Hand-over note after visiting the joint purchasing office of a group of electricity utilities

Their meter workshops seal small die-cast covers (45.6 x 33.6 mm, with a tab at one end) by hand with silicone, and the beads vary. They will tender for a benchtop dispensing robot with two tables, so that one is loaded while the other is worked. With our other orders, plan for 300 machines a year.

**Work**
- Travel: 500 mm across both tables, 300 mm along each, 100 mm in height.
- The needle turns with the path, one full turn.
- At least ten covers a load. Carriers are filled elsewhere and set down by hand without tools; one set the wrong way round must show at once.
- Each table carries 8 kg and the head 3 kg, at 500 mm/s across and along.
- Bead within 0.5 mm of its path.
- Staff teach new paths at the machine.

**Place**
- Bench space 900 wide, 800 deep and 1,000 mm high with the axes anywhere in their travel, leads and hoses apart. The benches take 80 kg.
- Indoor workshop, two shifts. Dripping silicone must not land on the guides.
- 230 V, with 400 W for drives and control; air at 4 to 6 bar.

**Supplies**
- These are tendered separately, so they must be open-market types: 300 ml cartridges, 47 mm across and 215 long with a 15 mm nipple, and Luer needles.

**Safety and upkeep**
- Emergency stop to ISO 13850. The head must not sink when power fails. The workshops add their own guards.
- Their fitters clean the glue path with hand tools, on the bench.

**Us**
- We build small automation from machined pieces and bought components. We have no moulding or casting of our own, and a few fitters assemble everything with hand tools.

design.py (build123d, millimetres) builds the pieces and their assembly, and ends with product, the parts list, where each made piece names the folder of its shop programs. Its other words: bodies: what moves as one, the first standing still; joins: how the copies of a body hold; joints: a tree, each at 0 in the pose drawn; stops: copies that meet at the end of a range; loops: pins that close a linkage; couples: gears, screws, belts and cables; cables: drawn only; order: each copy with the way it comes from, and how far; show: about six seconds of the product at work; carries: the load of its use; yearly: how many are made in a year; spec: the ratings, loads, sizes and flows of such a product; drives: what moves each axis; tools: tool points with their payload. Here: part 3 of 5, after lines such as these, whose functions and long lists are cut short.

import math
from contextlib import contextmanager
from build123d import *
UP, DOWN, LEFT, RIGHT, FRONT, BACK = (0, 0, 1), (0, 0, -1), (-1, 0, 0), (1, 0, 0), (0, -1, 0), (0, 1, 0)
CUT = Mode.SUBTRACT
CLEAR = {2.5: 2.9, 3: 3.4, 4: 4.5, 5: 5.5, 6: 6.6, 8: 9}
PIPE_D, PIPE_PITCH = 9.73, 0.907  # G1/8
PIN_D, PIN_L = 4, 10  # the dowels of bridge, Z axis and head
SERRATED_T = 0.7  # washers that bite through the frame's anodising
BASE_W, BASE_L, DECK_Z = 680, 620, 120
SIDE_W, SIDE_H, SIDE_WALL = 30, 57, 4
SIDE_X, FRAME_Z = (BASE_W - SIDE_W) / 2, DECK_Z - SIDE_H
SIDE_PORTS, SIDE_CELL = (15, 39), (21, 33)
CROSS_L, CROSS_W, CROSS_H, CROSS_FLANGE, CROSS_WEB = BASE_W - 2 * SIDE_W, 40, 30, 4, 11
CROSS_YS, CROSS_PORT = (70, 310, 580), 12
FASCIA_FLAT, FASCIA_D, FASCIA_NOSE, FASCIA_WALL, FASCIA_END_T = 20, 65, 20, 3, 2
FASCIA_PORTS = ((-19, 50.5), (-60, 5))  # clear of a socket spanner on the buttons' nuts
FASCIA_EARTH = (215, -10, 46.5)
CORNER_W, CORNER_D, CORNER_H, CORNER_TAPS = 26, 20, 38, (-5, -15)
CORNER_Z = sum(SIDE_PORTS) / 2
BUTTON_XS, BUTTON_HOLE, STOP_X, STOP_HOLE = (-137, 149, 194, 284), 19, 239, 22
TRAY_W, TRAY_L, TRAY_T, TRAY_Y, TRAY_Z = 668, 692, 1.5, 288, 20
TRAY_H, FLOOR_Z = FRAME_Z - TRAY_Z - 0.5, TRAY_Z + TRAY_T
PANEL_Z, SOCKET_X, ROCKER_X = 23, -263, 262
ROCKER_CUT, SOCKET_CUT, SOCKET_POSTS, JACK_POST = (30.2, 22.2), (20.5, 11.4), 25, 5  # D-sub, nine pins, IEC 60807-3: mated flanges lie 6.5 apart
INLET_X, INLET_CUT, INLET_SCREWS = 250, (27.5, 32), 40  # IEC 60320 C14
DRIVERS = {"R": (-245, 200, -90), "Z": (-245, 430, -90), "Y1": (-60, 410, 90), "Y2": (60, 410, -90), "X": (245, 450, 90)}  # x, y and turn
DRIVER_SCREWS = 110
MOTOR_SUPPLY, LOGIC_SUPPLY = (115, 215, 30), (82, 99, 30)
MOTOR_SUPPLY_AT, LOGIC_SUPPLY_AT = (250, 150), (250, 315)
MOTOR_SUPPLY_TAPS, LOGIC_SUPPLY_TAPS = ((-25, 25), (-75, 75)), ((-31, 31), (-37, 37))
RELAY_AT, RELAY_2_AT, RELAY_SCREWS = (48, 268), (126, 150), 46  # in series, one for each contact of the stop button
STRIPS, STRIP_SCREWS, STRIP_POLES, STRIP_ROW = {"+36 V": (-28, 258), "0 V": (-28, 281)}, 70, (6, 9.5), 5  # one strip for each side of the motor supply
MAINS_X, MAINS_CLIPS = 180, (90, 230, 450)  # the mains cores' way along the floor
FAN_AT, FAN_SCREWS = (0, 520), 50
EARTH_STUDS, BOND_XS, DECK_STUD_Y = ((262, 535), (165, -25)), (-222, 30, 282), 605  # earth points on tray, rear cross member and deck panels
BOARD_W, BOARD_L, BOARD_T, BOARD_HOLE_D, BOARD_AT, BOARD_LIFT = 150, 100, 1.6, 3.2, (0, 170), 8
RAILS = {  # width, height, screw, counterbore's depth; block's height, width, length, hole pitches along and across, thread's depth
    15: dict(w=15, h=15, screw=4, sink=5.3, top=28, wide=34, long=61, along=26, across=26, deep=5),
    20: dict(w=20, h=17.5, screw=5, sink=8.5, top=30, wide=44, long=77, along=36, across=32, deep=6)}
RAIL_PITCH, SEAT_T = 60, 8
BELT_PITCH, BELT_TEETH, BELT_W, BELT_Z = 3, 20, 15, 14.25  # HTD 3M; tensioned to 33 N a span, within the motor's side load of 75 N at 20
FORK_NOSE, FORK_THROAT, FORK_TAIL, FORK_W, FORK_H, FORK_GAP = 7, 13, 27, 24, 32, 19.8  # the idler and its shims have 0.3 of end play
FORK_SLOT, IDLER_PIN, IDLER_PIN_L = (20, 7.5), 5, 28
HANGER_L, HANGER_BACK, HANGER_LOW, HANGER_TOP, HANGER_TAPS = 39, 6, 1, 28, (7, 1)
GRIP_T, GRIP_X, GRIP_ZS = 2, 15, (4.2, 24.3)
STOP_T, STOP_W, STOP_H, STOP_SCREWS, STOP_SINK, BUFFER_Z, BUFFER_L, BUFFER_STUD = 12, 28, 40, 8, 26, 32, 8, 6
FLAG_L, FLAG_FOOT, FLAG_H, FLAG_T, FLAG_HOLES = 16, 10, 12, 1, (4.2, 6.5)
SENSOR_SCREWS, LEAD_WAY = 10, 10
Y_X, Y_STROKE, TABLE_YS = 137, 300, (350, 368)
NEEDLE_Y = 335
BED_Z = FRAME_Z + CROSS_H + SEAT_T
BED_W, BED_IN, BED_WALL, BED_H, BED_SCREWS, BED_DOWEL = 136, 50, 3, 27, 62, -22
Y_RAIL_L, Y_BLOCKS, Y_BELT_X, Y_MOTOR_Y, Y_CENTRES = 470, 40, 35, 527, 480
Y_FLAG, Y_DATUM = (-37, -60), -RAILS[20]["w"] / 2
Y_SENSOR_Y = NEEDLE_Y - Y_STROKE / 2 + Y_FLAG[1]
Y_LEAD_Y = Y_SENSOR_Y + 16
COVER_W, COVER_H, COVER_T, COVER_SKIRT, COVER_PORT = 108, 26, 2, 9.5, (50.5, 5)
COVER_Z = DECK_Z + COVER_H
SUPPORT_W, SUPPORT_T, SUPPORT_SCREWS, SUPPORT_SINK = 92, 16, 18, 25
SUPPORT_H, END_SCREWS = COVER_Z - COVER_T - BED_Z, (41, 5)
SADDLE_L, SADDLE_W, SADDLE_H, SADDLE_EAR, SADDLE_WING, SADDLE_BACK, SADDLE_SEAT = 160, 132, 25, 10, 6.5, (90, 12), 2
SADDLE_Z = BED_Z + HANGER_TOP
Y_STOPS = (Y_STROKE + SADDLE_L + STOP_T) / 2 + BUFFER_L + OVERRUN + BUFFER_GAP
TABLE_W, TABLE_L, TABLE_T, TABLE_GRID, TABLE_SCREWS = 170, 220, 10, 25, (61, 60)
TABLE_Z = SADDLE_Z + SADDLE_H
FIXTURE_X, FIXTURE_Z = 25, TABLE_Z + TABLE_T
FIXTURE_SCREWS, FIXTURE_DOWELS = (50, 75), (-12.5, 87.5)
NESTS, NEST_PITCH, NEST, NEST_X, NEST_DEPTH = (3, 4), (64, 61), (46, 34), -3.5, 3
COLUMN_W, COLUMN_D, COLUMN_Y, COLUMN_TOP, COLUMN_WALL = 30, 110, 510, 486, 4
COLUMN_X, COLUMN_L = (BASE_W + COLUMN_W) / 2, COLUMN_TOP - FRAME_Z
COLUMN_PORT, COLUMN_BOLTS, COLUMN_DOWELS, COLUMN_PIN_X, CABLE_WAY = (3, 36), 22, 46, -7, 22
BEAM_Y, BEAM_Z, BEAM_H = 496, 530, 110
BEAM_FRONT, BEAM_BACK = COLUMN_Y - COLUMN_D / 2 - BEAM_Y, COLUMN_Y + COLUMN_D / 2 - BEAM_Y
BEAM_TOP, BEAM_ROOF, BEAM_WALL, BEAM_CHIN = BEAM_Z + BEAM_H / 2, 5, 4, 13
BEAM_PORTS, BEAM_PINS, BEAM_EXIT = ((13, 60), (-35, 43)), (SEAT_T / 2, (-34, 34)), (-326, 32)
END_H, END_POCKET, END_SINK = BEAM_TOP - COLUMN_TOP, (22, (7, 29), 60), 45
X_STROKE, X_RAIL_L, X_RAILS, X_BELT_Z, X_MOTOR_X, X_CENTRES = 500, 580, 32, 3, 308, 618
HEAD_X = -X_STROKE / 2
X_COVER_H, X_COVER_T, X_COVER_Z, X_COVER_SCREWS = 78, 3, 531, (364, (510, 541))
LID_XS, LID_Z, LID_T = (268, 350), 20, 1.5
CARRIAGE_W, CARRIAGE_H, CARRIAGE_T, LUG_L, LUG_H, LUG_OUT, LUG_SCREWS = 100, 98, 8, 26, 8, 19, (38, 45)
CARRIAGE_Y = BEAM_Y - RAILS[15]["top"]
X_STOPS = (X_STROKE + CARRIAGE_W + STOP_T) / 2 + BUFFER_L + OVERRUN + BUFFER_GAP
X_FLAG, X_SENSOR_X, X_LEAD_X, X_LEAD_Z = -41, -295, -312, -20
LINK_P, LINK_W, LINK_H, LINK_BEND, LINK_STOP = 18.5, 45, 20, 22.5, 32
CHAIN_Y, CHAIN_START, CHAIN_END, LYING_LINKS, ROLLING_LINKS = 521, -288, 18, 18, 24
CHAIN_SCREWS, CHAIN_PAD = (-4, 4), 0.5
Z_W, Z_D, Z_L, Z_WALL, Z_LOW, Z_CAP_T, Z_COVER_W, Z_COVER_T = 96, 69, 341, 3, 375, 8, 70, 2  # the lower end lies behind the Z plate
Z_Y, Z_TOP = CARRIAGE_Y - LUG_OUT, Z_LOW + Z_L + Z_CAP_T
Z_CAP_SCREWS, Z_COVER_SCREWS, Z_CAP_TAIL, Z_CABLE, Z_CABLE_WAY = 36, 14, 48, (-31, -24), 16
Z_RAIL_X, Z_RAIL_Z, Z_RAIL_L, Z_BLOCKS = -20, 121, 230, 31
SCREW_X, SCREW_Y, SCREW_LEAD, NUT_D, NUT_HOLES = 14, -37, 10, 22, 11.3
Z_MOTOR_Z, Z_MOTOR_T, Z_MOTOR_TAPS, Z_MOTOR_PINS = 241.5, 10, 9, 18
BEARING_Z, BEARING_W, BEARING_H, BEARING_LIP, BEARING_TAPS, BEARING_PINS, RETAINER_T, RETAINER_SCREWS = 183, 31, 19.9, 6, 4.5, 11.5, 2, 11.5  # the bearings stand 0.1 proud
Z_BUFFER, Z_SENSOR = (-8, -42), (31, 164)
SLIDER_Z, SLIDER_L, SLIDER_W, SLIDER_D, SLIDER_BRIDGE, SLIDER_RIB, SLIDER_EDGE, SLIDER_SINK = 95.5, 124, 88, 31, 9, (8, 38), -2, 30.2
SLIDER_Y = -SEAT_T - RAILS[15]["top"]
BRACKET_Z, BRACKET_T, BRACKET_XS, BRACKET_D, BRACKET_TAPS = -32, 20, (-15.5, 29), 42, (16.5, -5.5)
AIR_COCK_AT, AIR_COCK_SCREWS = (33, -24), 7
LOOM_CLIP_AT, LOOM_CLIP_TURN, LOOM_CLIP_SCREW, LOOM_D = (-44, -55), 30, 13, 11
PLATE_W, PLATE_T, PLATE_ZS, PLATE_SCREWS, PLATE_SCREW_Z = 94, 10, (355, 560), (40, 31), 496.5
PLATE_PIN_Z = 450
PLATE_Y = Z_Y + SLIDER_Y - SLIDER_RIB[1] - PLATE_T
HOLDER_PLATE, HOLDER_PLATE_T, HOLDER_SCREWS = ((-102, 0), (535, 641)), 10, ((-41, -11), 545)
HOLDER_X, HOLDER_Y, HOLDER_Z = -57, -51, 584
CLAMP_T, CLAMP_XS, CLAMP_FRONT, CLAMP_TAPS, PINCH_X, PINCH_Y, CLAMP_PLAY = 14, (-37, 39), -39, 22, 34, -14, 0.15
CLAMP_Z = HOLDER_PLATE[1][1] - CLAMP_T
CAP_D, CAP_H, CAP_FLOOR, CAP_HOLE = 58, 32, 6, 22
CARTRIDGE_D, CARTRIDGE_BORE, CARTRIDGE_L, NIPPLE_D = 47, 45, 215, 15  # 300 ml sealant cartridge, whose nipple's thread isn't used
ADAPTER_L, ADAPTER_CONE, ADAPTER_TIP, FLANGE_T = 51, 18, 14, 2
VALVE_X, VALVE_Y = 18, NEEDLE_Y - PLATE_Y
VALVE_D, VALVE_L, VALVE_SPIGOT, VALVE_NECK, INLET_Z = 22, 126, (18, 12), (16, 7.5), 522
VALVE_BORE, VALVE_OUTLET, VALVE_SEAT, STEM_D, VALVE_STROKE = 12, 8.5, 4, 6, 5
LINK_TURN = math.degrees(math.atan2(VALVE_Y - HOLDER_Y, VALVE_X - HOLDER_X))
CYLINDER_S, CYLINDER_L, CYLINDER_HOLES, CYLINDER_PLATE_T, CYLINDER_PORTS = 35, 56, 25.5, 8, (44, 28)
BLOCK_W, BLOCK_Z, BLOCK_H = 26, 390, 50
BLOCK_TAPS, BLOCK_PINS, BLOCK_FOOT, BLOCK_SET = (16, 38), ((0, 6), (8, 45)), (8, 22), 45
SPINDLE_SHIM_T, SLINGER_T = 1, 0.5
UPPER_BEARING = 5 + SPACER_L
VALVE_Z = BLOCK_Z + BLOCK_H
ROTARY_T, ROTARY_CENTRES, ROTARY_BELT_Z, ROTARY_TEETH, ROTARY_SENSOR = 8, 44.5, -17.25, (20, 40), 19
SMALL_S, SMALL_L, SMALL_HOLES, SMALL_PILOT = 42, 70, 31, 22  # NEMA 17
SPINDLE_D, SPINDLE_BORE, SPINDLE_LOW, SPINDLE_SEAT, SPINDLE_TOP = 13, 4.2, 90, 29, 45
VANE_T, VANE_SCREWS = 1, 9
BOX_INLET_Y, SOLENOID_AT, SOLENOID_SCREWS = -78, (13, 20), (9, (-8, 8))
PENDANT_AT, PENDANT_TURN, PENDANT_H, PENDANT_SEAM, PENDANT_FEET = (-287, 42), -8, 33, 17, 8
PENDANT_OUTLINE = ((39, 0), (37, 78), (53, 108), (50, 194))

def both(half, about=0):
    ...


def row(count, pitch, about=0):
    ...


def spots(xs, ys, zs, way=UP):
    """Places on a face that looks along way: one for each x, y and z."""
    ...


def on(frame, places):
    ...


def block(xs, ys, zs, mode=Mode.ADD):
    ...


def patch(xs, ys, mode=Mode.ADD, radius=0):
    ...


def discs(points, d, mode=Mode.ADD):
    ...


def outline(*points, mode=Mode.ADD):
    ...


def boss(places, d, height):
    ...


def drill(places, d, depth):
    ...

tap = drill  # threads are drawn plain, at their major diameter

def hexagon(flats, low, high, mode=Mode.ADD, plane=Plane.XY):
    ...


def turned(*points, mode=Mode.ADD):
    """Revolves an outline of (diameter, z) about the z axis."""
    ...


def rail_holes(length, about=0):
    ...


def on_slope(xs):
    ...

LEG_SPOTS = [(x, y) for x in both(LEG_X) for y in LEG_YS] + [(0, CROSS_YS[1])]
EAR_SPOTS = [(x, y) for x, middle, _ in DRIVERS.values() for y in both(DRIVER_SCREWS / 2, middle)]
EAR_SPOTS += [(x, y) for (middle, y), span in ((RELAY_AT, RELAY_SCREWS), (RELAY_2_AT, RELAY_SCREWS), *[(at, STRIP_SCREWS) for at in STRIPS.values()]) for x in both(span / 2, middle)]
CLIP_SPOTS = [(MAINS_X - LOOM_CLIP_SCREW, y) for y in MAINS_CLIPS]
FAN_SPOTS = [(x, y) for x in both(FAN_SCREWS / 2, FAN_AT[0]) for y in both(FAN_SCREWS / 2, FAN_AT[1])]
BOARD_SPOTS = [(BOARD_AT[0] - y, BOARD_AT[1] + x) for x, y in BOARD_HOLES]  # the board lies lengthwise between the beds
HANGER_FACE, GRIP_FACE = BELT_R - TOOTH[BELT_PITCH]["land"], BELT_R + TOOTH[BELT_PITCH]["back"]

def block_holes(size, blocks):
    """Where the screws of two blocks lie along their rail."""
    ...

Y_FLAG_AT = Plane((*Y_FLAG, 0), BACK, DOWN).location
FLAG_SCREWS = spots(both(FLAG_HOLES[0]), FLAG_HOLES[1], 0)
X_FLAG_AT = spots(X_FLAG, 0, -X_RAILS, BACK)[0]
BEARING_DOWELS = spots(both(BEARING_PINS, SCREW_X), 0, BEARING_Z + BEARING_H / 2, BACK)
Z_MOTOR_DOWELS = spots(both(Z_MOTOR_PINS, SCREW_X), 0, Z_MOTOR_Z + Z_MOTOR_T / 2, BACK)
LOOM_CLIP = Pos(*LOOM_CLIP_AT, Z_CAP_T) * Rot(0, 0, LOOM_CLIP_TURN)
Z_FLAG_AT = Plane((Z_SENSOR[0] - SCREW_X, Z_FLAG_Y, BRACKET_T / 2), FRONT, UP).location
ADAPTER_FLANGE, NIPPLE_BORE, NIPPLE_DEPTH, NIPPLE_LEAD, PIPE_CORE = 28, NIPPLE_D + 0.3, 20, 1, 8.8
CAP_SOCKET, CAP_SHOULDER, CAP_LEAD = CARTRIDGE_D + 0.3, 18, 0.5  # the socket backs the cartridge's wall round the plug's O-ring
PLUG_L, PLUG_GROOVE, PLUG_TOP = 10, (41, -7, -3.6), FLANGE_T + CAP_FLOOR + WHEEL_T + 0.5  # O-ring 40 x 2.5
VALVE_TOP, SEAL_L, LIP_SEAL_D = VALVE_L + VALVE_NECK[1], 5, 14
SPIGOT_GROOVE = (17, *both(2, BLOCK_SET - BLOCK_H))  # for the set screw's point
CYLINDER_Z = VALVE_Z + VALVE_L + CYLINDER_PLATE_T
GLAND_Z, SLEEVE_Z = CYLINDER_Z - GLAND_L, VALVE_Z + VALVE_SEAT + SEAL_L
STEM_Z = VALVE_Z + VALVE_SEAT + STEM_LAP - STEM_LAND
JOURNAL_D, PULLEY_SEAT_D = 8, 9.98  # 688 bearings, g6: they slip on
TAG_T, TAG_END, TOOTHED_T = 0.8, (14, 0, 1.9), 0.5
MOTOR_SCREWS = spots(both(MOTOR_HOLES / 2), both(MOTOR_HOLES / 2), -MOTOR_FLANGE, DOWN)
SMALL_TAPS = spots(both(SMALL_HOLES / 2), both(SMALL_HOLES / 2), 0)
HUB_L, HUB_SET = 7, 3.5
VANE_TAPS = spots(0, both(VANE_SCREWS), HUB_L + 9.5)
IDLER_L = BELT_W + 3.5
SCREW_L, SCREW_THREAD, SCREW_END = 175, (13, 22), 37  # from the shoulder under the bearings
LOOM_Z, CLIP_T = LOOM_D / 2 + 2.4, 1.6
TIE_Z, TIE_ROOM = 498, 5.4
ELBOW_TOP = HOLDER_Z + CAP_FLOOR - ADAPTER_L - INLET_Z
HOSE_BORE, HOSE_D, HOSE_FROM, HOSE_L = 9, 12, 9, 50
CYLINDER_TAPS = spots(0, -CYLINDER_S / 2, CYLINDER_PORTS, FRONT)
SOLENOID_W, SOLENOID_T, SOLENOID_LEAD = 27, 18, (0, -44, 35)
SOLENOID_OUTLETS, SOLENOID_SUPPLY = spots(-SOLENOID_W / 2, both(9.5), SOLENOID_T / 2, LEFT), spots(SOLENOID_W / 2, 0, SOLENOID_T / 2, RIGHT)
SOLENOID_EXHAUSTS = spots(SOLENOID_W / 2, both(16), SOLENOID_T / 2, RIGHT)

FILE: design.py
def make_solenoid_valve():
    with BuildPart() as valve:
        block(both(SOLENOID_W / 2), both(30), (0, SOLENOID_T))
        block(both(13), (-68, 35), (0.3, SOLENOID_T - 0.3))  # end cover, pilot block and coil
        boss(spots(0, -68, SOLENOID_T / 2, FRONT), 14, 8)
        block(both(10), (-66, SOLENOID_LEAD[1]), (10, 43))  # the coil's plug
        tap(SOLENOID_OUTLETS + SOLENOID_SUPPLY + SOLENOID_EXHAUSTS, PIPE_D, 8)
        drill(spots(*SOLENOID_SCREWS, SOLENOID_T), 3.3, SOLENOID_T)
    return valve.part


PORT_MOUTH = (0, 17, 11)


def make_port_elbow():
    with BuildPart() as elbow:
        turned((0, -6), (PIPE_D, -6), (PIPE_D, 1), (10.5, 1), (10.5, 16), (0, 16))
        hexagon(13, 0, 5)
        boss(spots(*PORT_MOUTH, FRONT), 9.5, PORT_MOUTH[1])
        drill(spots(*PORT_MOUTH, BACK), 4, PORT_MOUTH[1])
        drill(spots(0, 0, -6, DOWN), 2.8, 18)
    return elbow.part


def make_silencer():
    with BuildPart() as silencer:
        turned((6, -6), (PIPE_D, -6), (PIPE_D, 1), (11, 1), (11, 5), (8, 7), (0, 7), (0, 4), (6, 4))
        hexagon(13, 0, 4)
    return silencer.part


# ---------------------------------------------------------------- bought electric parts

def make_home_sensor():
    with BuildPart() as sensor:
        block(both(3.5), both(13), (0, 3))
        block(both(3.5), both(6.8), (0, 22))
        block(both(4), both(2.5), (12, 22), CUT)
        block((0, 6), both(5), (5, 11))  # keyed socket
        drill(spots(0, both(SENSOR_SCREWS), 3), CLEAR[3], 3)
    return sensor.part


def make_rotary_sensor():
    with BuildPart() as sensor:
        turned((0, 0), (5, 0), (5, 20), (4, 20), (4, 25), (0, 25))
    return sensor.part


def make_push_button():
    with BuildPart() as button:
        turned((0, -30), (15, -30), (15, -16), (BUTTON_HOLE, -16), (BUTTON_HOLE, 0), (21.5, 0), (21.5, 0.8), (18, 2.2), (15, 2.2), (15, 1), (14, 1), (14, 2.4), (0, 2.8))
    return button.part


def make_stop_switch():
    with BuildPart() as switch:
        turned((0, -36), (20, -36), (20, -14), (STOP_HOLE, -14), (STOP_HOLE, 0), (25, 0), (25, 3), (20, 5), (20, 13), (0, 13))
    return switch.part


def make_stop_mushroom():
    with BuildPart() as head:
        turned((0, 0), (27, 0), (30, 2), (30, 10), (0, 10))
        fillet(head.edges().sort_by(Axis.Z)[-1], 4)
    return head.part


def make_mains_switch():
    width, height = ROCKER_CUT
    with BuildPart() as switch:
        block(both(16), both(12.5), (0, 2))
        block(both(width / 2 - 0.1), both(height / 2 - 0.1), (-22, 0))
        with BuildSketch(Plane.XZ):  # the spring lugs behind the panel
            outline((-width / 2 - 0.5, -TRAY_T), (width / 2 + 0.5, -TRAY_T), (width / 2 - 0.5, -10), (0.5 - width / 2, -10))
        extrude(amount=4, both=True)
    return switch.part


def make_mains_rocker():
    with BuildPart() as rocker:
        with BuildSketch(Plane.XZ):
            outline((-12, 0), (12, 0), (11, 7), (0, 3), (-12, 2))
        extrude(amount=8.5, both=True)
    return rocker.part


INLET_FLANGE, INLET_DEPTH = 3, 42
INLET_HOLES, SOCKET_TAPS = spots(both(INLET_SCREWS / 2), 0, INLET_FLANGE), spots(both(SOCKET_POSTS / 2), 0, -TRAY_T)
NOSE, SHELL = (8.2, 4), (9, 4.8, 5.5)  # half sizes of a D-sub socket's nose; those of its plug's shell, and the shell's length


def make_mains_inlet():
    width, height = INLET_CUT
    with BuildPart() as inlet:
        with BuildSketch():
            RectangleRounded(31, 36, 3)
            SlotOverall(INLET_SCREWS + 10, 12)
        extrude(amount=INLET_FLANGE)
        block(both(width / 2 - 0.25), both(height / 2 - 0.25), (-INLET_DEPTH, 0))
        block(both(12.2), (-3, 13.4), (-14, INLET_FLANGE), CUT)
        block(both(12), (-14, -5), (2, INLET_FLANGE), CUT)  # the fuse's drawer
        for x, y in ((-7, 3.2), (0, 7.2), (7, 3.2)):
            block(both(1, x), both(2, y), (-14, -1))
        drill(INLET_HOLES, CLEAR[3], INLET_FLANGE)
    return inlet.part


def make_pendant_socket():
    with BuildPart() as socket:
        block(both(15.5), both(6.3), (-TRAY_T - 4, -TRAY_T))
        block(both(NOSE[0]), both(NOSE[1]), (-14, 6 - TRAY_T))
        tap(SOCKET_TAPS, 3, 4)
    return socket.part


PLUG_SCREWS = spots(both(SOCKET_POSTS / 2), 0, 0)


def make_pendant_plug():
    with BuildPart() as plug:
        with BuildSketch(Plane.XZ):
            outline((-16, 0), (16, 0), (16, 12), (9, 14), (8, 28), (-8, 28), (-9, 14), (-16, 12))
        extrude(amount=7.5, both=True)
        fillet(plug.edges().filter_by(Axis.Y), 1.2)
        turned((0, 28), (11, 28), (8, 44), (0, 44))
        block(both(SHELL[0]), both(SHELL[1]), (-SHELL[2], 0))
        block(both(NOSE[0] + 0.1), both(NOSE[1] + 0.1), (-SHELL[2], 0), CUT)
        boss(spots(both(SOCKET_POSTS / 2), 0, 10), 5.5, 30)  # thumb screws
        boss(spots(both(SOCKET_POSTS / 2), 0, 0, DOWN), 3, 3.5)
    return plug.part


def pendant_plan():
    with BuildSketch() as plan:
        outline(*PENDANT_OUTLINE, *[(-x, y) for x, y in PENDANT_OUTLINE[::-1]])
        fillet(plan.vertices().filter_by(lambda v: 0 < v.Y < 150), 30)
        fillet(plan.vertices().filter_by(lambda v: not 1 < v.Y < 150), 11)
    return plan.sketch


PENDANT_PORT_Z = PENDANT_SEAM + 6
PENDANT_TAPS = spots(both(SOCKET_POSTS / 2), 0, PENDANT_PORT_Z, FRONT)
KEYS = [(x, y) for x in row(4, 14.5) for y in row(7, 12.2, 62)]


def make_pendant_top():
    with BuildPart() as shell:
        with BuildSketch(Plane.XY.offset(PENDANT_SEAM)):
            add(pendant_plan())
        extrude(amount=PENDANT_H - PENDANT_SEAM)
        fillet(shell.edges().group_by(Axis.Z)[-1], 5)
        with BuildSketch(Plane.XY.offset(PENDANT_H)):
            patch(both(31), (16, 122), radius=3)
            patch(both(31), (128, 180), radius=3)
        extrude(amount=-1.5, mode=CUT)
        block(both(SHELL[0] + 0.1), (0, 6), both(SHELL[1] + 0.1, PENDANT_PORT_Z), CUT)
        block(both(NOSE[0]), (0.2, 6), both(NOSE[1], PENDANT_PORT_Z))
        tap(PENDANT_TAPS, 3, 5)
    return shell.part


def make_pendant_back():
    with BuildPart() as shell:
        with BuildSketch(Plane.XY.offset(PENDANT_FEET)):
            add(pendant_plan())
        extrude(amount=PENDANT_SEAM - PENDANT_FEET)
        fillet(shell.edges().group_by(Axis.Z)[0], 4)
        with BuildSketch():
            patch(both(20), (12, 40), radius=5)
            patch(both(32), (130, 180), radius=5)
        extrude(amount=PENDANT_FEET)
    return shell.part


def make_pendant_keys():
    with BuildPart() as keys:
        with BuildSketch():
            with Locations(*KEYS, (-21.75, 113), (21.75, 113)):
                RectangleRounded(12, 9.6, 1.5)
            patch(both(9), both(4.8, 113), radius=1.5)
        extrude(amount=2)
    return keys.part


def make_pendant_screen():
    with BuildPart() as screen:
        block(both(27), (132, 174), (0, 0.8))
    return screen.part


def eared(span, width):
    """The foot of a unit that two M4 screws hold to the tray."""
    block(both(span / 2 + 4), both(width / 2), (0, 4))
    drill(spots(both(span / 2), 0, 4), CLEAR[4], 4)


def make_stepper_driver():
    with BuildPart() as driver:
        eared(DRIVER_SCREWS, 75)
        block(both(49), both(37.5), (0, 33))
        for xs in ((-42, -12), (4, 42)):  # signal plug; supply and motor plug
            block(xs, (-47, 0), (8, 22))
    return driver.part


def supply(size, terminals, taps, screw):
    width, length, height = size
    with BuildPart() as case:
        block(both(width / 2), both(length / 2), (0, height))
        block(both(width / 2 - 2), (length / 2 - 14, length), (16, height), CUT)  # the terminals' step
        boss(spots(row(terminals, 9.5), length / 2 - 7, 16), 6, 2)
        with BuildSketch(Plane.XY.offset(height)):
            with GridLocations(8, 0, 8, 1):
                SlotOverall(length / 2, 3, rotation=90)
        extrude(amount=-1, mode=CUT)
        tap(spots(*taps, 0, DOWN), screw, screw + 1)
    return case.part


def make_motor_supply():
    return supply(MOTOR_SUPPLY, 9, MOTOR_SUPPLY_TAPS, 4)


def make_logic_supply():
    return supply(LOGIC_SUPPLY, 5, LOGIC_SUPPLY_TAPS, 3)


def make_stop_relay():
    with BuildPart() as relay:
        eared(RELAY_SCREWS, 28)
        block(both(17), both(14), (0, 30))
    return relay.part


def make_terminal_strip():
    with BuildPart() as strip:
        eared(STRIP_SCREWS, 22)
        block(both(29), both(11), (0, 14))
        boss(spots(row(*STRIP_POLES), both(STRIP_ROW), 14), 6, 2)
    return strip.part


def make_strip_jumper():
    with BuildPart() as jumper:  # joins all six poles under their front screws
        with BuildSketch():
            patch(both(28), both(4))
            discs([(x, 0) for x in row(*STRIP_POLES)], 6, CUT)
        extrude(amount=0.8)
    return jumper.part


def make_fan():
    with BuildPart() as fan:
        with BuildSketch():
            RectangleRounded(60, 60, 4)
            Circle(28.5, mode=CUT)
            Circle(12)
            with PolarLocations(20, 7):
                Rectangle(20, 2, rotation=20)
            discs([(x, y) for x in both(FAN_SCREWS / 2) for y in both(FAN_SCREWS / 2)], CLEAR[4], CUT)
        extrude(amount=15)
    return fan.part

def make_workpiece():
    with BuildPart() as work:
        with BuildSketch():
            RectangleRounded(NEST[0] - 0.4, NEST[1] - 0.4, 3)
            patch((0, NEST[0] / 2 + 6), (-13, -5), radius=2)
            discs([(x, y) for x in both(19) for y in both(13)], 3.5, CUT)
        extrude(amount=NEST_DEPTH + 1)
        boss(spots(both(10), 4, NEST_DEPTH + 1), 12, 5)
        fillet(work.edges().group_by(Axis.Z)[-1], 2.5)
    return work.part


# ---------------------------------------------------------------- where each copy sits, in the order of assembly

PLACES, BODIES, JOINS, ORDER, SCREWS = {}, {"frame": []}, [], [[]], {}
SCREW_KINDS = {"Cap": "ISO4762", "Button": "ISO7380", "Set": "ISO4026"}


def axis_of(place, way=UP):
    return [round(v, 6) + 0.0 for v in (place * Pos(way)).position - place.position]


def point_of(place, *offset):
    return [round(v, 3) + 0.0 for v in (place * Pos(offset or (0, 0, 0))).position]


def place(piece, places, body="frame"):
    names = []
    for where in places if isinstance(places, list) else [places]:
        PLACES.setdefault(piece, []).append(where)
        names.append(f"{piece}-{len(PLACES[piece])}")
    BODIES.setdefault(body, []).extend(names)
    return names


def step(names, way, travel):
    ORDER[-1].append({"put": names, "from": list(way), "travel": travel})
    return names


def fit(piece, places, body="frame", way=None, travel=60):
    """Puts copies in, each along its own z axis unless a way is given."""
    places = places if isinstance(places, list) else [places]
    names, ways = place(piece, places, body), [tuple(way or axis_of(p)) for p in places]
    for each in dict.fromkeys(ways):
        step([name for name, w in zip(names, ways) if w == each], each, travel)
    return names


def screws(d, length, places, body="frame", kind="Cap"):
    """Set screws, and the screws of motors, rails and all that moves, go in with medium thread locker."""
    piece = f"{kind} screw M{d}x{length}"
    SCREWS[piece] = {"bought": f"{SCREW_KINDS[kind]} M{d}x{length}"}
    return fit(piece, places, body, travel=length + 6)


def join(how, names, other):
    JOINS.extend([name, other, how] for name in names)


@contextmanager
def built_aside(name, way, travel):
    ORDER.append([])
    yield
    steps = ORDER.pop()
    ORDER[-1].append({"group": name, "steps": steps})
    step([f"@{name}"], way, travel)


def bearing(size, where, inner, outer, way):
    """inner, outer: each ring's body and, unless the ring is clamped, the copy that it is pressed on or into."""
    rings = place(f"Bearing {size} inner", where, inner[0]) + place(f"Bearing {size} outer", where, outer[0])
    for ring, (_, *seats) in zip(rings, (inner, outer)):
        join("press", seats, ring)
    step(rings, way, 40)


def dowels(faces, seat_copy, body="frame"):
    """Presses dowels half way into a face."""
    join("press", fit(f"Dowel {PIN_D}x{PIN_L}", [face * Pos(0, 0, -PIN_L / 2) for face in faces], body, travel=16), seat_copy)


def bonding_screws(length, places):
    """M6 on serrated washers, into bare threads: they carry the earth from one frame member to the next."""
    fit("Serrated washer", places, travel=30)
    screws(6, length, [p * Pos(0, 0, SERRATED_T) for p in places])


def set_screws(hub, shaft, body):
    """One on the shaft's flat, and one a quarter turn from it."""
    screws(3, 4, on(hub, spots(0, round(shaft) / 2 + 3.5, HUB_SET, BACK) + spots(shaft / 2 + 4, 0, HUB_SET, RIGHT)), body, "Set")


def earth_tags(face, turns):
    """A toothed washer that bites the metal, and a ring terminal for each wire. Gives the terminals' places and the top of the stack."""
    fit("Toothed washer", face, travel=12)
    tags = [face * Pos(0, 0, TOOTHED_T + k * TAG_T) * Rot(0, 0, turn) for k, turn in enumerate(turns)]
    for tag in tags:
        fit("Earth tag", tag, travel=12)
    return tags, face * Pos(0, 0, TOOTHED_T + len(turns) * TAG_T)


def earth_stud(face, thickness, sheet, turns):
    join("press", fit("Earth stud", face * Pos(0, 0, -thickness), way=axis_of(face, DOWN), travel=15), sheet)
    tags, top = earth_tags(face, turns)
    fit("Nut M4", top, travel=12)
    return tags


def bush(piece, places, wall, body="frame"):
    join("snap", fit(piece, places, body, travel=40), wall)


def home_flag(where, body, piece="Home flag"):
    fit(piece, where, body)
    screws(3, 6, on(where * Pos(0, 0, FLAG_T), FLAG_SCREWS), body, "Button")


def home_sensor(where, body="frame"):
    fit("Home sensor", where, body, travel=80)
    screws(3, 8, on(where, spots(0, both(SENSOR_SCREWS), 3)), body)


def guide(name, size, length, where, blocks, fixed, moving):
    rail = RAILS[size]
    fit(f"{name} rail", where, fixed, travel=80)
    screws(rail["screw"], 16, on(where, spots(rail_holes(length), 0, rail["h"] - rail["sink"])), fixed)
    for x in blocks:
        fit(f"{name} block", where * Pos(x, 0, 0), moving, axis_of(where, LEFT), x + length / 2 + rail["long"])


def stops(places):
    buffers = []
    for where in places:
        with built_aside(f"stop {len(PLACES.get('Stop block', [])) + 1}", axis_of(where), 70):
            fit("Stop block", where)
            buffers += fit("Buffer", on(where, spots(STOP_T / 2, 0, BUFFER_Z, RIGHT)), travel=15)
        screws(4, 20, on(where, spots(0, both(STOP_SCREWS), STOP_H - STOP_SINK)))
    return buffers


BELT_AXES = {}


def belt_drive(axis, frame, centres, hanger_at, belt_piece, body):
    """frame: on the rail's seat over the motor, with x toward the idler."""
    up, down, aside = axis_of(frame), axis_of(frame, DOWN), axis_of(frame, BACK)
    rotor, wheel = f"{axis} rotor", f"{axis} idler"
    flange, fork_at, hanger_at = frame * Pos(0, 0, -SEAT_T) * Rot(0, 0, 90), frame * Pos(centres, 0, 0), frame * Pos(hanger_at, 0, 0)
    hub, idler_at = frame * Pos(0, 0, BELT_Z - IDLER_L / 2 - HUB_L), fork_at * Pos(0, 0, BELT_Z - IDLER_L / 2)
    with built_aside(f"{axis} motor", down, 100):
        motor = step(place("Stepper motor", flange) + place("Stepper shaft", frame * Pos(0, 0, -SEAT_T), rotor), up, 60)
        drive = fit("Drive pulley", hub, rotor)
        set_screws(hub, 8, rotor)
    screws(4, 12, on(flange, MOTOR_SCREWS))
    # The belt is looped round the idler before the fork closes on it, and slipped over the motor's pulley while the fork is loose.
    with built_aside(f"{axis} belt", up, 70):
        hanger = fit("Belt hanger", hanger_at, body)
        belt = fit(belt_piece, frame * Pos(0, 0, BELT_Z - BELT_W / 2))
        fit("Belt clamp", hanger_at * Pos(0, GRIP_FACE + GRIP_T, 0) * Rot(90, 0, 0), body, aside, 20)
        screws(3, 10, on(hanger_at, spots(both(GRIP_X), GRIP_FACE + GRIP_T, GRIP_ZS, BACK)), body, "Button")
        with built_aside(f"{axis} idler wheel", up, 30):
            idler = fit("Idler", idler_at, wheel)
            bearing(685, idler_at, ["frame"], (wheel, idler[0]), down)
            fit("Idler spacer", idler_at * Pos(0, 0, 5), travel=20)
            bearing(685, idler_at * Pos(0, 0, IDLER_L - 5), ["frame"], (wheel, idler[0]), up)
        fit("Idler fork", fork_at, way=axis_of(frame, RIGHT), travel=25)
        fit("Shim", on(idler_at, spots(0, 0, (-0.5, IDLER_L))), way=axis_of(frame, FRONT), travel=25)
        fit("Dowel 5x28", fork_at, way=down, travel=35)
    screws(4, 40, on(fork_at, spots(FORK_SLOT[0], both(FORK_SLOT[1]), FORK_H)))
    BELT_AXES[axis] = dict(frame=frame, idler_at=idler_at, motor=motor, pulley=drive[0], idler=idler[0], hanger=hanger[0], belt=belt[0])


# Base frame
FRAME = Pos(0, 0, FRAME_Z)
SIDES = ((-1, LEFT), (1, RIGHT))
fit("Left side rail", FRAME * Pos(-SIDE_X, 0, 0))
fit("Cross member", on(FRAME, spots(0, CROSS_YS, 0)), way=RIGHT)
fit("Right side rail", FRAME * Pos(SIDE_X, 0, 0), way=RIGHT)
for side, out in SIDES:
    bonding_screws(16, on(FRAME, spots(side * (CROSS_L / 2 + SIDE_WALL), [v for y in CROSS_YS for v in both(CROSS_PORT, y)], CROSS_H / 2, out)))
fit("Corner block", on(FRAME, spots(both(SIDE_X), 0, CORNER_Z)), way=FRONT)
screws(6, 20, on(FRAME, spots(both(SIDE_X), 10 - CORNER_D, SIDE_PORTS, FRONT)))
fit("Leg", [Pos(x, y, FLOOR_Z) for x, y in LEG_SPOTS], way=DOWN, travel=15)
FRAME_TAGS = []
for x, turns in zip(BOND_XS, ([-90], [-90], [-150, -70])):
    tags, top = earth_tags(FRAME * Pos(x, CROSS_YS[2], CROSS_H), turns)
    screws(4, 8, top, kind="Button")
    FRAME_TAGS += tags

# Y axes
Y_AXES = list(zip(("Y1", "Y2"), ("left table", "right table"), both(Y_X), TABLE_YS))
BUFFERS = {}
for axis, body, x, y in Y_AXES:
    bed, saddle = Pos(x, 0, BED_Z), Pos(x, y, SADDLE_Z)
    for member, dowel_y in zip(("Cross member-1", "Cross member-3"), CROSS_YS[::2]):
        join("press", fit("Dowel 6x16", bed * Pos(BED_DOWEL, dowel_y, -2 * SEAT_T)), member)
    with built_aside(f"{axis} axis", UP, 120):
        bush("Lead bush", bed * Pos(Y_FLAG[0], Y_LEAD_Y, 0), fit("Y bed", bed)[0])
        guide("Y", 20, Y_RAIL_L, bed * Pos(0, NEEDLE_Y, 0) * Rot(0, 0, 90), both(Y_BLOCKS, y - NEEDLE_Y)[::-1], "frame", body)
        belt_drive(axis, bed * Pos(Y_BELT_X, Y_MOTOR_Y, 0) * Rot(0, 0, -90), Y_CENTRES, Y_MOTOR_Y - y, "Y belt", body)
        BUFFERS[axis] = stops([bed * Pos(0, NEEDLE_Y + end * Y_STOPS, 0) * Rot(0, 0, -90 * end) for end in (-1, 1)])
        home_sensor(bed * Pos(Y_FLAG[0], Y_SENSOR_Y, 0) * Rot(0, 0, 90))
        ends = (SUPPORT_T / 2, BASE_L - SUPPORT_T / 2)
        fit("Cover support", on(bed, spots(0, ends, 0)))
        screws(5, 25, on(bed, spots(both(SUPPORT_SCREWS), ends, SUPPORT_H - SUPPORT_SINK)))
        screws(4, 25, on(bed, spots(Y_BELT_X, 5, BELT_Z, FRONT)))
        with built_aside(f"{axis} saddle", UP, 60):
            fit("Saddle", saddle, body)
            home_flag(saddle * Y_FLAG_AT, body)
        screws(5, 10, on(saddle, spots(both(RAILS[20]["across"] / 2), block_holes(20, Y_BLOCKS), SADDLE_BACK[1] - 5.2)), body)
        screws(4, 16, on(saddle, spots(Y_BELT_X + HANGER_TAPS[1], both(HANGER_TAPS[0]), SADDLE_BACK[1] - 4.2)), body)
    screws(5, 16, on(bed, spots(both(BED_SCREWS), CROSS_YS, 0)))

# Columns
for side, out in SIDES:
    column = FRAME * Pos(side * COLUMN_X, COLUMN_Y, 0) * Rot(0, 0, 90 - 90 * side)
    pins = fit("Dowel 6x8", on(column, spots(-COLUMN_W / 2 - SIDE_WALL, both(COLUMN_DOWELS), CORNER_Z, RIGHT)), travel=15)
    join("press", pins, "Left side rail-1" if side < 0 else "Right side rail-1")
    upright = fit("Column", column, way=out)[0]
    bush("Column bush", on(column, spots(-COLUMN_W / 2 - SIDE_W, 0, CORNER_Z, LEFT)), upright)
    dowels(on(column, spots(COLUMN_PIN_X, both(COLUMN_PORT[1]), COLUMN_L)), upright)
    screws(8, 50, on(column, spots(COLUMN_WALL - COLUMN_W / 2, both(COLUMN_BOLTS), SIDE_PORTS, RIGHT)))
    for piece, under in (("Washer M8", 0), ("Nyloc nut M8", 1.6)):
        fit(piece, on(column, spots(-COLUMN_W / 2 - SIDE_W - under, both(COLUMN_BOLTS), SIDE_PORTS, LEFT)), travel=20)

# Fascia
BUTTONS, STOP_AT = on(FRAME, on_slope(BUTTON_XS)), FRAME * on_slope([STOP_X])[0]
BEHIND_FASCIA = Pos(0, 0, -FASCIA_WALL) * Rot(180, 0, 0)
with built_aside("front panel", FRONT, 90):
    fit("Fascia", FRAME)
    fit("Push button", BUTTONS)
    fit("Button nut", [p * BEHIND_FASCIA for p in BUTTONS], travel=35)
    step(place("Stop switch", STOP_AT) + place("Stop mushroom", STOP_AT * Pos(0, 0, 13)), axis_of(STOP_AT), 60)
    fit("Stop nut", STOP_AT * BEHIND_FASCIA, travel=40)
    FASCIA_TAGS, top = earth_tags(FRAME * spots(*FASCIA_EARTH, DOWN)[0], [-90])
    screws(4, 6, top, kind="Button")
    for side, out in SIDES:
        fit("Fascia end", on(FRAME, spots(side * (BASE_W - FASCIA_END_T) / 2 - FASCIA_END_T / 2, 0, 0, RIGHT)), way=out)
        screws(4, 10, [FRAME * spots(side * BASE_W / 2, y, z, out)[0] for y, z in FASCIA_PORTS], kind="Button")
for side, out in SIDES:
    screws(4, 10, on(FRAME, spots(side * BASE_W / 2, CORNER_TAPS, CORNER_Z, out)), kind="Button")

# Tray and electrics
FLOOR = Pos(0, 0, FLOOR_Z)
SOCKET_AT, ROCKER_AT = spots((SOCKET_X, ROCKER_X), TRAY_Y - TRAY_L / 2, TRAY_Z + PANEL_Z, FRONT)
INLET_AT = spots(INLET_X, TRAY_Y + TRAY_L / 2, TRAY_Z + PANEL_Z, BACK)[0]
BOARD = FLOOR * Pos(*BOARD_AT, BOARD_LIFT) * Rot(0, 0, 90)
DRIVER_AT = {axis: FLOOR * Pos(x, y, 0) * Rot(0, 0, turn) for axis, (x, y, turn) in DRIVERS.items()}
with built_aside("electrics", DOWN, 80):
    fit("Tray", Pos(0, TRAY_Y, TRAY_Z))
    for d, points in ((4, EAR_SPOTS + FAN_SPOTS + CLIP_SPOTS), (3, BOARD_SPOTS)):
        join("press", fit(f"Clinch nut M{d}", [spots(x, y, TRAY_Z, DOWN)[0] for x, y in points], travel=10), "Tray-1")
    TRAY_TAGS = [tag for at, turns in zip(EARTH_STUDS, ([110, 195, 0], [20])) for tag in earth_stud(FLOOR * Pos(at), TRAY_T, "Tray-1", turns)]
    for piece, at, taps, d, length, washer in (("Motor supply", MOTOR_SUPPLY_AT, MOTOR_SUPPLY_TAPS, 4, 6, "Toothed washer"),
                                               ("Logic supply", LOGIC_SUPPLY_AT, LOGIC_SUPPLY_TAPS, 3, 4, "Washer M3")):  # their screws may enter 4 and 2, no more
        fit(piece, FLOOR * Pos(at))
        fit(washer, on(Pos(at), spots(*taps, TRAY_Z, DOWN)), travel=10)
        screws(d, length, on(Pos(at), spots(*taps, TRAY_Z - 0.5, DOWN)), kind="Button")
    for axis, where in DRIVER_AT.items():
        fit("Rotary driver" if axis == "R" else "Stepper driver", where)
    fit("Stop relay", [FLOOR * Pos(at) for at in (RELAY_AT, RELAY_2_AT)])
    for at in STRIPS.values():
        step(place("Terminal strip", FLOOR * Pos(at)) + place("Strip jumper", FLOOR * Pos(at) * Pos(0, -STRIP_ROW, 14)), UP, 60)
    screws(4, 8, [FLOOR * Pos(x, y, 4) for x, y in EAR_SPOTS], kind="Button")
    fit("Loom clip", [FLOOR * Pos(MAINS_X, y, 0) * Rot(0, 0, 180) for y in MAINS_CLIPS])
    screws(4, 6, [FLOOR * Pos(x, y, CLIP_T) for x, y in CLIP_SPOTS], kind="Button")
    fit("Fan", FLOOR * Pos(FAN_AT))
    screws(4, 20, [FLOOR * Pos(x, y, 15) for x, y in FAN_SPOTS])
    fit("Board standoff", [FLOOR * Pos(p) for p in BOARD_SPOTS])
    fit("Motion board", BOARD)
    screws(3, 6, [FLOOR * Pos(x, y, BOARD_LIFT + BOARD_T) for x, y in BOARD_SPOTS], kind="Button")
    fit("Mains inlet", INLET_AT)
    screws(3, 10, on(INLET_AT, INLET_HOLES), kind="Button")
    fit("Nyloc nut M3", on(INLET_AT, spots(both(INLET_SCREWS / 2), 0, -TRAY_T, DOWN)), travel=10)
    join("snap", step(place("Mains switch", ROCKER_AT) + place("Mains rocker", ROCKER_AT * Pos(0, 0, 2)), FRONT, 40)[:1], "Tray-1")
    fit("Pendant socket", SOCKET_AT, way=BACK, travel=15)
    fit("Jack post", on(SOCKET_AT, PLUG_SCREWS), travel=15)
fit("Rubber foot", [Pos(p) for p in LEG_SPOTS[:4]], way=DOWN, travel=20)
screws(8, 12, spots(*LEG_SPOTS[4], TRAY_Z, DOWN), kind="Button")

# Y covers and tables
for axis, body, x, y in Y_AXES:
    fit("Y cover", Pos(x, 0, COVER_Z), way=FRONT, travel=BASE_L + 80)
    for end, way, turn in ((0, FRONT, 0), (BASE_L, BACK, 180)):
        plate = Pos(x, end, DECK_Z) * Rot(0, 0, turn) * Rot(90, 0, 0)
        fit("Cover end", plate, travel=30)
        screws(4, 10, on(plate, spots(both(END_SCREWS[0]), END_SCREWS[1], COVER_T)), kind="Button")
        screws(3, 8, on(plate, spots(both(COVER_PORT[0]), COVER_H - COVER_PORT[1], COVER_T)), kind="Button")
    table = fit("Table", Pos(x, y, TABLE_Z), body)
    screws(5, 16, spots(both(TABLE_SCREWS[0], x), both(TABLE_SCREWS[1], y), FIXTURE_Z - 5.5), body)
    join("press", fit("Dowel 6x16", spots(x + FIXTURE_X + FIXTURE_DOWELS[0], both(FIXTURE_DOWELS[1], y), TABLE_Z), body), table[0])

# Beam and X axis
BEAM, CARRIAGE = Pos(0, BEAM_Y, BEAM_Z), Pos(HEAD_X, CARRIAGE_Y, BEAM_Z)
with built_aside("X axis", UP, 60):
    fit("Beam", BEAM)
    bush("Lead bush", on(BEAM, spots(X_LEAD_X, 0, X_LEAD_Z, FRONT)), "Beam-1")
    bush("Beam bush", BEAM * Pos(*BEAM_EXIT, BEAM_H / 2), "Beam-1")
    for where in on(BEAM, spots(0, 0, both(X_RAILS), FRONT)):
        guide("X", 15, X_RAIL_L, where, [HEAD_X], "frame", "carriage")
    belt_drive("X", BEAM * Plane((X_MOTOR_X, 0, X_BELT_Z), LEFT, FRONT).location, X_CENTRES, X_MOTOR_X - HEAD_X, "X belt", "carriage")
    BUFFERS["X"] = stops([BEAM * Plane((end * X_STOPS, 0, X_RAILS), (-end, 0, 0), FRONT).location for end in (-1, 1)])
    home_sensor(BEAM * Plane((X_SENSOR_X, 0, -X_RAILS), LEFT, FRONT).location)
    with built_aside("X carriage", FRONT, 60):
        fit("X carriage", CARRIAGE, "carriage")
        home_flag(CARRIAGE * X_FLAG_AT, "carriage")
    screws(4, 12, on(CARRIAGE, spots(both(RAILS[15]["along"] / 2), -CARRIAGE_T, block_holes(15, X_RAILS), FRONT)), "carriage")
    screws(4, 16, on(CARRIAGE, spots(both(HANGER_TAPS[0]), -CARRIAGE_T, X_BELT_Z - HANGER_TAPS[1], FRONT)), "carriage")
    for (side, out), piece in zip(SIDES, ("Left end block", "Right end block")):
        dowels(on(BEAM, spots(side * BASE_W / 2, *BEAM_PINS, out)), "Beam-1")
        fit(piece, Pos(side * COLUMN_X, COLUMN_Y, COLUMN_TOP), way=out)
        screws(6, 35, on(BEAM, spots(side * (BASE_W / 2 + COLUMN_W - 7), *BEAM_PORTS, out)))
    screws(4, 40, on(BEAM, spots(5 - BASE_W / 2 - COLUMN_W, -BELT_Z, X_BELT_Z, LEFT)))
screws(6, 65, spots(both(COLUMN_X + COLUMN_PORT[0]), both(COLUMN_PORT[1], COLUMN_Y), BEAM_TOP - END_SINK))
fit("Motor lid", on(BEAM, spots(sum(LID_XS) / 2, BEAM_BACK, X_BELT_Z, BACK)))
screws(3, 6, on(BEAM, spots(LID_XS, BEAM_BACK + LID_T, both(LID_Z, X_BELT_Z), BACK)), kind="Button")
fit("Beam cover", spots(0, BEAM_Y + BEAM_FRONT, X_COVER_Z, FRONT))
screws(3, 8, spots(both(X_COVER_SCREWS[0]), BEAM_Y + BEAM_FRONT - X_COVER_T, X_COVER_SCREWS[1], FRONT), kind="Button")

# Z axis
HOUSING = Pos(HEAD_X, Z_Y, Z_LOW)
SCREW_AXIS, SLIDER, TOP_CAP = HOUSING * Pos(SCREW_X, SCREW_Y, 0), HOUSING * Pos(0, SLIDER_Y, SLIDER_Z), HOUSING * Pos(0, 0, Z_L)
BRACKET, SHOULDER = SCREW_AXIS * Pos(0, 0, SLIDER_Z + BRACKET_Z), SCREW_AXIS * Pos(0, 0, BEARING_Z + BEARING_LIP)
Z_MOTOR = SCREW_AXIS * Plane((0, 0, Z_MOTOR_Z + Z_MOTOR_T), BACK, DOWN).location
with built_aside("Z housing", FRONT, 60):
    fit("Z housing", HOUSING, "carriage", FRONT)
    home_sensor(HOUSING * Plane((Z_SENSOR[0], -SEAT_T, Z_SENSOR[1]), UP, FRONT).location, "carriage")
    with built_aside("Z screw", FRONT, 90):
        fit("Bearing block", SCREW_AXIS * Pos(0, 0, BEARING_Z), "carriage")
        for z in (0, 7):
            bearing(708, SHOULDER * Pos(0, 0, z), ["Z rotor"], ["carriage"], UP)
        over_bearings = SHOULDER * Pos(0, 0, 14)
        fit("Bearing retainer", over_bearings, "carriage")
        screws(3, 8, on(over_bearings, spots(both(RETAINER_SCREWS), both(RETAINER_SCREWS), RETAINER_T)), "carriage")
        with built_aside("Z nut", DOWN, 60):
            step(place("Ball screw", SHOULDER, "Z rotor") + place("Ball nut", BRACKET * Pos(0, 0, -BRACKET_T / 2), "head"), UP, 60)
            fit("Nut bracket", BRACKET, "head", travel=200)
            screws(4, 16, on(BRACKET, spots(both(NUT_HOLES), both(NUT_HOLES), -BRACKET_T / 2 - 8, DOWN)), "head")
            home_flag(BRACKET * Z_FLAG_AT, "head", "Z home flag")
        fit("Lock nut", over_bearings, "Z rotor")
        join("clamp", fit("Coupling", SHOULDER * Pos(0, 0, SCREW_END - 12), "Z rotor"), "Ball screw-1")
    dowels([Pos(0, -SEAT_T, 0) * p for p in on(HOUSING, BEARING_DOWELS)], "Z housing-1", "carriage")
    screws(4, 16, on(HOUSING, spots(both(BEARING_TAPS, SCREW_X), 0, BEARING_Z + BEARING_H / 2, BACK)), "carriage", "Button")
screws(4, 16, on(CARRIAGE, spots(both(LUG_SCREWS[0]), -LUG_OUT - SEAT_T, both(LUG_SCREWS[1]), FRONT)), "carriage", "Button")
guide("Z", 15, Z_RAIL_L, HOUSING * Plane((Z_RAIL_X, -SEAT_T, Z_RAIL_Z), DOWN, FRONT).location, both(Z_BLOCKS, Z_RAIL_Z - SLIDER_Z)[::-1], "carriage", "head")
with built_aside("Z motor", UP, 120):
    fit("Z motor plate", SCREW_AXIS * Pos(0, 0, Z_MOTOR_Z), "carriage")
    Z_DRIVE = step(place("Brake motor", Z_MOTOR, "carriage") + place("Brake motor shaft", Z_MOTOR, "Z rotor"), UP, 40)
    screws(4, 12, on(Z_MOTOR, MOTOR_SCREWS), "carriage")
    BUFFERS["Z"] = fit("Z buffer", on(HOUSING, spots(*Z_BUFFER, Z_MOTOR_Z, DOWN)), "carriage")
join("clamp", ["Coupling-1"], Z_DRIVE[1])
dowels([Pos(0, -SEAT_T, 0) * p for p in on(HOUSING, Z_MOTOR_DOWELS)], "Z housing-1", "carriage")
screws(5, 16, on(HOUSING, spots(both(Z_MOTOR_TAPS, SCREW_X), 0, Z_MOTOR_Z + Z_MOTOR_T / 2, BACK)), "carriage")
with built_aside("Z slider", FRONT, 70):
    fit("Z slider", SLIDER, "head")
    dowels(spots(both(PLATE_SCREWS[0], HEAD_X), PLATE_Y + PLATE_T, PLATE_PIN_Z, FRONT), "Z slider-1", "head")
screws(4, 12, on(SLIDER, spots(both(RAILS[15]["across"] / 2, Z_RAIL_X), SLIDER_SINK - SLIDER_RIB[1], block_holes(15, Z_BLOCKS), FRONT)), "head")
screws(4, 10, on(SLIDER, spots([SCREW_X + x for x in BRACKET_TAPS], 4.2 - SLIDER_D, BRACKET_Z, FRONT)), "head")
with built_aside("Z bottom", DOWN, 30):
    fit("Z bottom cap", HOUSING * Pos(0, 0, -Z_CAP_T), "carriage")
    BUFFERS["Z"][:0] = fit("Z buffer", HOUSING * Pos(Z_BUFFER), "carriage")
screws(4, 12, on(HOUSING, spots(both(Z_CAP_SCREWS), -SEAT_T / 2, 4.2 - Z_CAP_T, DOWN)), "carriage")
fit("Z top cap", TOP_CAP, "carriage")
bush("Z bush", TOP_CAP * Pos(*Z_CABLE, Z_CAP_T), "Z top cap-1", "carriage")
screws(4, 12, on(TOP_CAP, spots(both(Z_CAP_SCREWS), -SEAT_T / 2, Z_CAP_T - 4.2)), "carriage")
fit("Z cover", on(HOUSING, spots(0, -Z_D, Z_L / 2, FRONT)), "carriage")
screws(3, 8, on(HOUSING, spots(both(Z_COVER_SCREWS), -Z_D - Z_COVER_T, both((Z_L + Z_CAP_T) / 2, Z_L / 2), FRONT)), "carriage", "Button")
COCK = TOP_CAP * Pos(*AIR_COCK_AT, Z_CAP_T)
step(place("Air cock", COCK, "carriage") + place("Cock knob", on(COCK, spots(0, -14, 12, FRONT)), "carriage"), UP, 30)
join("press", ["Cock knob-1"], "Air cock-1")
screws(3, 30, on(COCK, spots(both(AIR_COCK_SCREWS), -8, 24)), "carriage")
fit("Loom clip", TOP_CAP * LOOM_CLIP, "carriage")
screws(5, 8, TOP_CAP * LOOM_CLIP * Pos(LOOM_CLIP_SCREW, 0, CLIP_T), "carriage", "Button")

# Rotary valve on the Z plate
HEAD = Pos(HEAD_X, PLATE_Y, 0)
VALVE_AXIS, HOLDER_AXIS = HEAD * Pos(VALVE_X, VALVE_Y, 0), HEAD * Pos(HOLDER_X, HOLDER_Y, 0)
SPINDLE, VALVE, CYLINDER = VALVE_AXIS * Pos(0, 0, BLOCK_Z), VALVE_AXIS * Pos(0, 0, VALVE_Z) * Rot(0, 0, LINK_TURN), VALVE_AXIS * Pos(0, 0, CYLINDER_Z)
SMALL_MOTOR = SPINDLE * Pos(-ROTARY_CENTRES, 0, 0) * Rot(180, 0, 0)
ELBOWS = [CYLINDER * port * Rot(0, 0, turn) for port, turn in zip(CYLINDER_TAPS, (-8, -62))]

with built_aside("rotary valve", FRONT, 40):
    fit("Spindle block", SPINDLE, "head")
    dowels([SPINDLE * spots(x, -VALVE_Y, z, BACK)[0] for x, z in BLOCK_PINS], "Spindle block-1", "head")
    # Spindle, bearings and rotary plate come out downward for cleaning, on two screws; nothing here is pressed.
    with built_aside("spindle", DOWN, 70):
        hub = SPINDLE * Pos(0, 0, -SPINDLE_SEAT)
        fit("Needle spindle", SPINDLE, "needle")
        fit("Spindle pulley", hub, "needle", travel=90)
        set_screws(hub, PULLEY_SEAT_D, "needle")
        fit("Home vane", hub * Pos(0, 0, HUB_L + 9.5), "needle", travel=70)
        screws(2.5, 5, on(hub * Pos(0, 0, VANE_T), VANE_TAPS), "needle", "Button")
        fit("Rotary plate", SPINDLE, "head")
        bearing(688, SPINDLE, ["needle"], ["head"], UP)
        fit("Inner spacer", SPINDLE * Pos(0, 0, 5), "needle")
        bearing(688, SPINDLE * Pos(0, 0, UPPER_BEARING), ["needle"], ["head"], UP)
        ring_top = SPINDLE * Pos(0, 0, UPPER_BEARING + 5)
        fit("Wave washer", ring_top, "head")
        for piece, z in (("Spindle shim", 0), ("Slinger", SPINDLE_SHIM_T), ("Spindle nut", SPINDLE_SHIM_T + SLINGER_T)):
            fit(piece, ring_top * Pos(0, 0, z), "needle")
    screws(4, 12, on(SPINDLE, spots(both(BLOCK_FOOT[0]), BLOCK_FOOT[1], 4.2 - ROTARY_T, DOWN)), "head")
    with built_aside("rotary motor", UP, 80):
        hub = SMALL_MOTOR * Pos(0, 0, -ROTARY_BELT_Z - HUB_L - 4.75)
        heads = place("Case screw", on(SMALL_MOTOR, spots(both(15), SMALL_S / 2, -6, BACK)), "head")
        step(place("Rotary motor", SMALL_MOTOR, "head") + place("Rotary shaft", SMALL_MOTOR, "R rotor") + heads, UP, 40)
        fit("Rotary pulley", hub, "R rotor")
        set_screws(hub, 5, "R rotor")
    fit("Washer M3", on(SMALL_MOTOR * Pos(0, 0, ROTARY_T), SMALL_TAPS), "head")
    screws(3, 12, on(SMALL_MOTOR * Pos(0, 0, ROTARY_T + 0.5), SMALL_TAPS), "head")
    ORDER[-1].append({"put": place("Rotary belt", SPINDLE * Pos(-ROTARY_CENTRES, 0, ROTARY_BELT_Z - 3), "head"), "in_place": "wound"})
    fit("Rotary sensor", SPINDLE * Pos(ROTARY_SENSOR, 0, -ROTARY_T - 2.7), "head")
    fit("Sensor nut", SPINDLE * Pos(ROTARY_SENSOR, 0, 0), "head")
    with built_aside("valve", UP, 40):
        fit("Valve body", VALVE, "head")
        seals = fit("Spindle seal", VALVE * Pos(0, 0, -VALVE_SPIGOT[1]), "head", DOWN) + fit("Stem seal", VALVE * Pos(0, 0, VALVE_SEAT), "head", travel=VALVE_TOP)
        fit("Valve sleeve", VALVE * Pos(0, 0, SLEEVE_Z - VALVE_Z), "head", travel=VALVE_TOP)
        join("press", seals + fit("Stem seal", VALVE_AXIS * Pos(0, 0, GLAND_Z - SEAL_L), "head"), "Valve body-1")
        fit("Stem gland", VALVE_AXIS * Pos(0, 0, GLAND_Z), "head")
        fit("Hose barb", on(VALVE, spots(-VALVE_D / 2, 0, INLET_Z - VALVE_Z, LEFT)), "head")
        fit("Cylinder plate", CYLINDER * Pos(0, 0, -CYLINDER_PLATE_T), "head")
        with built_aside("valve drive", UP, 140):
            step(place("Valve cylinder", CYLINDER, "head") + place("Cylinder rod", CYLINDER, "stem"), UP, 40)
            fit("Valve stem", VALVE_AXIS * Pos(0, 0, STEM_Z), "stem", DOWN)
        screws(4, 60, on(CYLINDER, spots(both(CYLINDER_HOLES / 2), both(CYLINDER_HOLES / 2), CYLINDER_L - 3)), "head")
        for where in ELBOWS:
            step(place("Air elbow", where, "head") + place("Elbow collar", on(where, spots(0, 15, 9, BACK)), "head"), FRONT, 30)
    screws(4, 5, on(SPINDLE, spots(SPIGOT_GROOVE[0] / 2 + 5, 0, BLOCK_SET, RIGHT)), "head", "Set")
    tie = place("Cable tie", VALVE_AXIS * Pos(0, 0, TIE_Z), "head")
    ORDER[-1].append({"put": tie, "in_place": "tied"})
    join("tie", tie, "Valve body-1")
    fit("Z plate", HEAD * Pos(0, 0, PLATE_ZS[0]), "head", BACK)
    screws(5, 16, on(HEAD, spots(VALVE_X, PLATE_T - 5.5, [BLOCK_Z + z for z in BLOCK_TAPS], BACK)), "head")
screws(4, 12, on(HEAD, spots(both(PLATE_SCREWS[0]), 4.2, row(3, PLATE_SCREWS[1], PLATE_SCREW_Z), FRONT)), "head")
NEEDLE = SPINDLE * Pos(0, 0, -SPINDLE_LOW)
fit("Luer adapter", NEEDLE, "needle", DOWN, 15)
join("press", fit("Needle", NEEDLE, "needle", DOWN, 15), "Luer adapter-1")

# Cartridge holder
CLAMP, ADAPTER = HOLDER_AXIS * Pos(0, 0, CLAMP_Z), HOLDER_AXIS * Pos(0, 0, HOLDER_Z + CAP_FLOOR)
PLUG, ELBOW = ADAPTER * Pos(0, 0, FLANGE_T + CARTRIDGE_L), HOLDER_AXIS * Pos(0, 0, INLET_Z) * Rot(0, 0, LINK_TURN)
HOSE = ELBOW * Plane((HOSE_FROM, 0, 0), FRONT, RIGHT).location
with built_aside("holder", axis_of(ELBOW, LEFT), 25):
    fit("Holder plate", HEAD * Pos(0, 0, HOLDER_PLATE[1][0]), "head")
    fit("Holder clamp", CLAMP, "head", FRONT)
    screws(5, 16, on(HEAD, spots(both(CLAMP_TAPS, HOLDER_X), -5.5, CLAMP_Z + CLAMP_T / 2, BACK)), "head")
    join("clamp", fit("Holder tube", HOLDER_AXIS * Pos(0, 0, HOLDER_Z + CAP_SHOULDER), "head", travel=70), "Holder clamp-1")
    screws(4, 25, on(CLAMP, spots(PINCH_X, PINCH_Y, CLAMP_T / 2, FRONT)), "head")
    fit("Holder cap", ADAPTER * Pos(0, 0, -CAP_FLOOR), "head", DOWN, 30)
    fit("Outlet adapter", ADAPTER, "head", travel=CARTRIDGE_L + ADAPTER_L)
    fit("Nipple seal", ADAPTER * Pos(0, 0, FLANGE_T - NIPPLE_DEPTH), "head", travel=CARTRIDGE_L + 20)
    fit("Elbow seal", ELBOW * Pos(0, 0, ELBOW_TOP - 2), "head", DOWN, 15)
    fit("Glue elbow", ELBOW, "head", DOWN, 15)
    hose = fit("Glue hose", HOSE, "head")
    join("clamp", fit("Hose clamp", [HOSE * Pos(0, 0, 9), HOSE * Pos(0, 0, HOSE_L - 8) * Rot(0, 0, -80)], "head"), hose[0])
    join("press", ["Glue elbow-1", "Hose barb-1"], hose[0])
screws(5, 12, on(HEAD, spots(HOLDER_SCREWS[0], 5.2 - HOLDER_PLATE_T, HOLDER_SCREWS[1], FRONT)), "head")
step(place("Cartridge", ADAPTER * Pos(0, 0, FLANGE_T), "head") + place("Cartridge piston", PLUG * Pos(0, 0, -24), "head"), UP, CARTRIDGE_L + 20)
with built_aside("holder lid", UP, 40):
    fit("Air plug", PLUG, "head")
    fit("O-ring", PLUG * Pos(0, 0, sum(PLUG_GROOVE[1:]) / 2), "head", DOWN, 15)
    fit("Holder cap", PLUG * Pos(0, 0, FLANGE_T + CAP_FLOOR) * Rot(180, 0, 0), "head", UP)
    fit("Hand wheel", PLUG * Pos(0, 0, FLANGE_T + CAP_FLOOR), "head")
    fit("Air fitting", PLUG * Pos(0, 0, PLUG_TOP), "head")

# Drag chain
CHAIN_LOW, CHAIN_HIGH = BEAM_TOP + LINK_H / 2 + CHAIN_PAD, Z_TOP - LINK_H / 2 - CHAIN_PAD
CHAIN_KNEE = CHAIN_START + LYING_LINKS * LINK_P


def halve(miss, low, high):
    for _ in range(40):
        middle = (low + high) / 2
        low, high = (middle, high) if miss(middle) < 0 else (low, middle)
    return middle
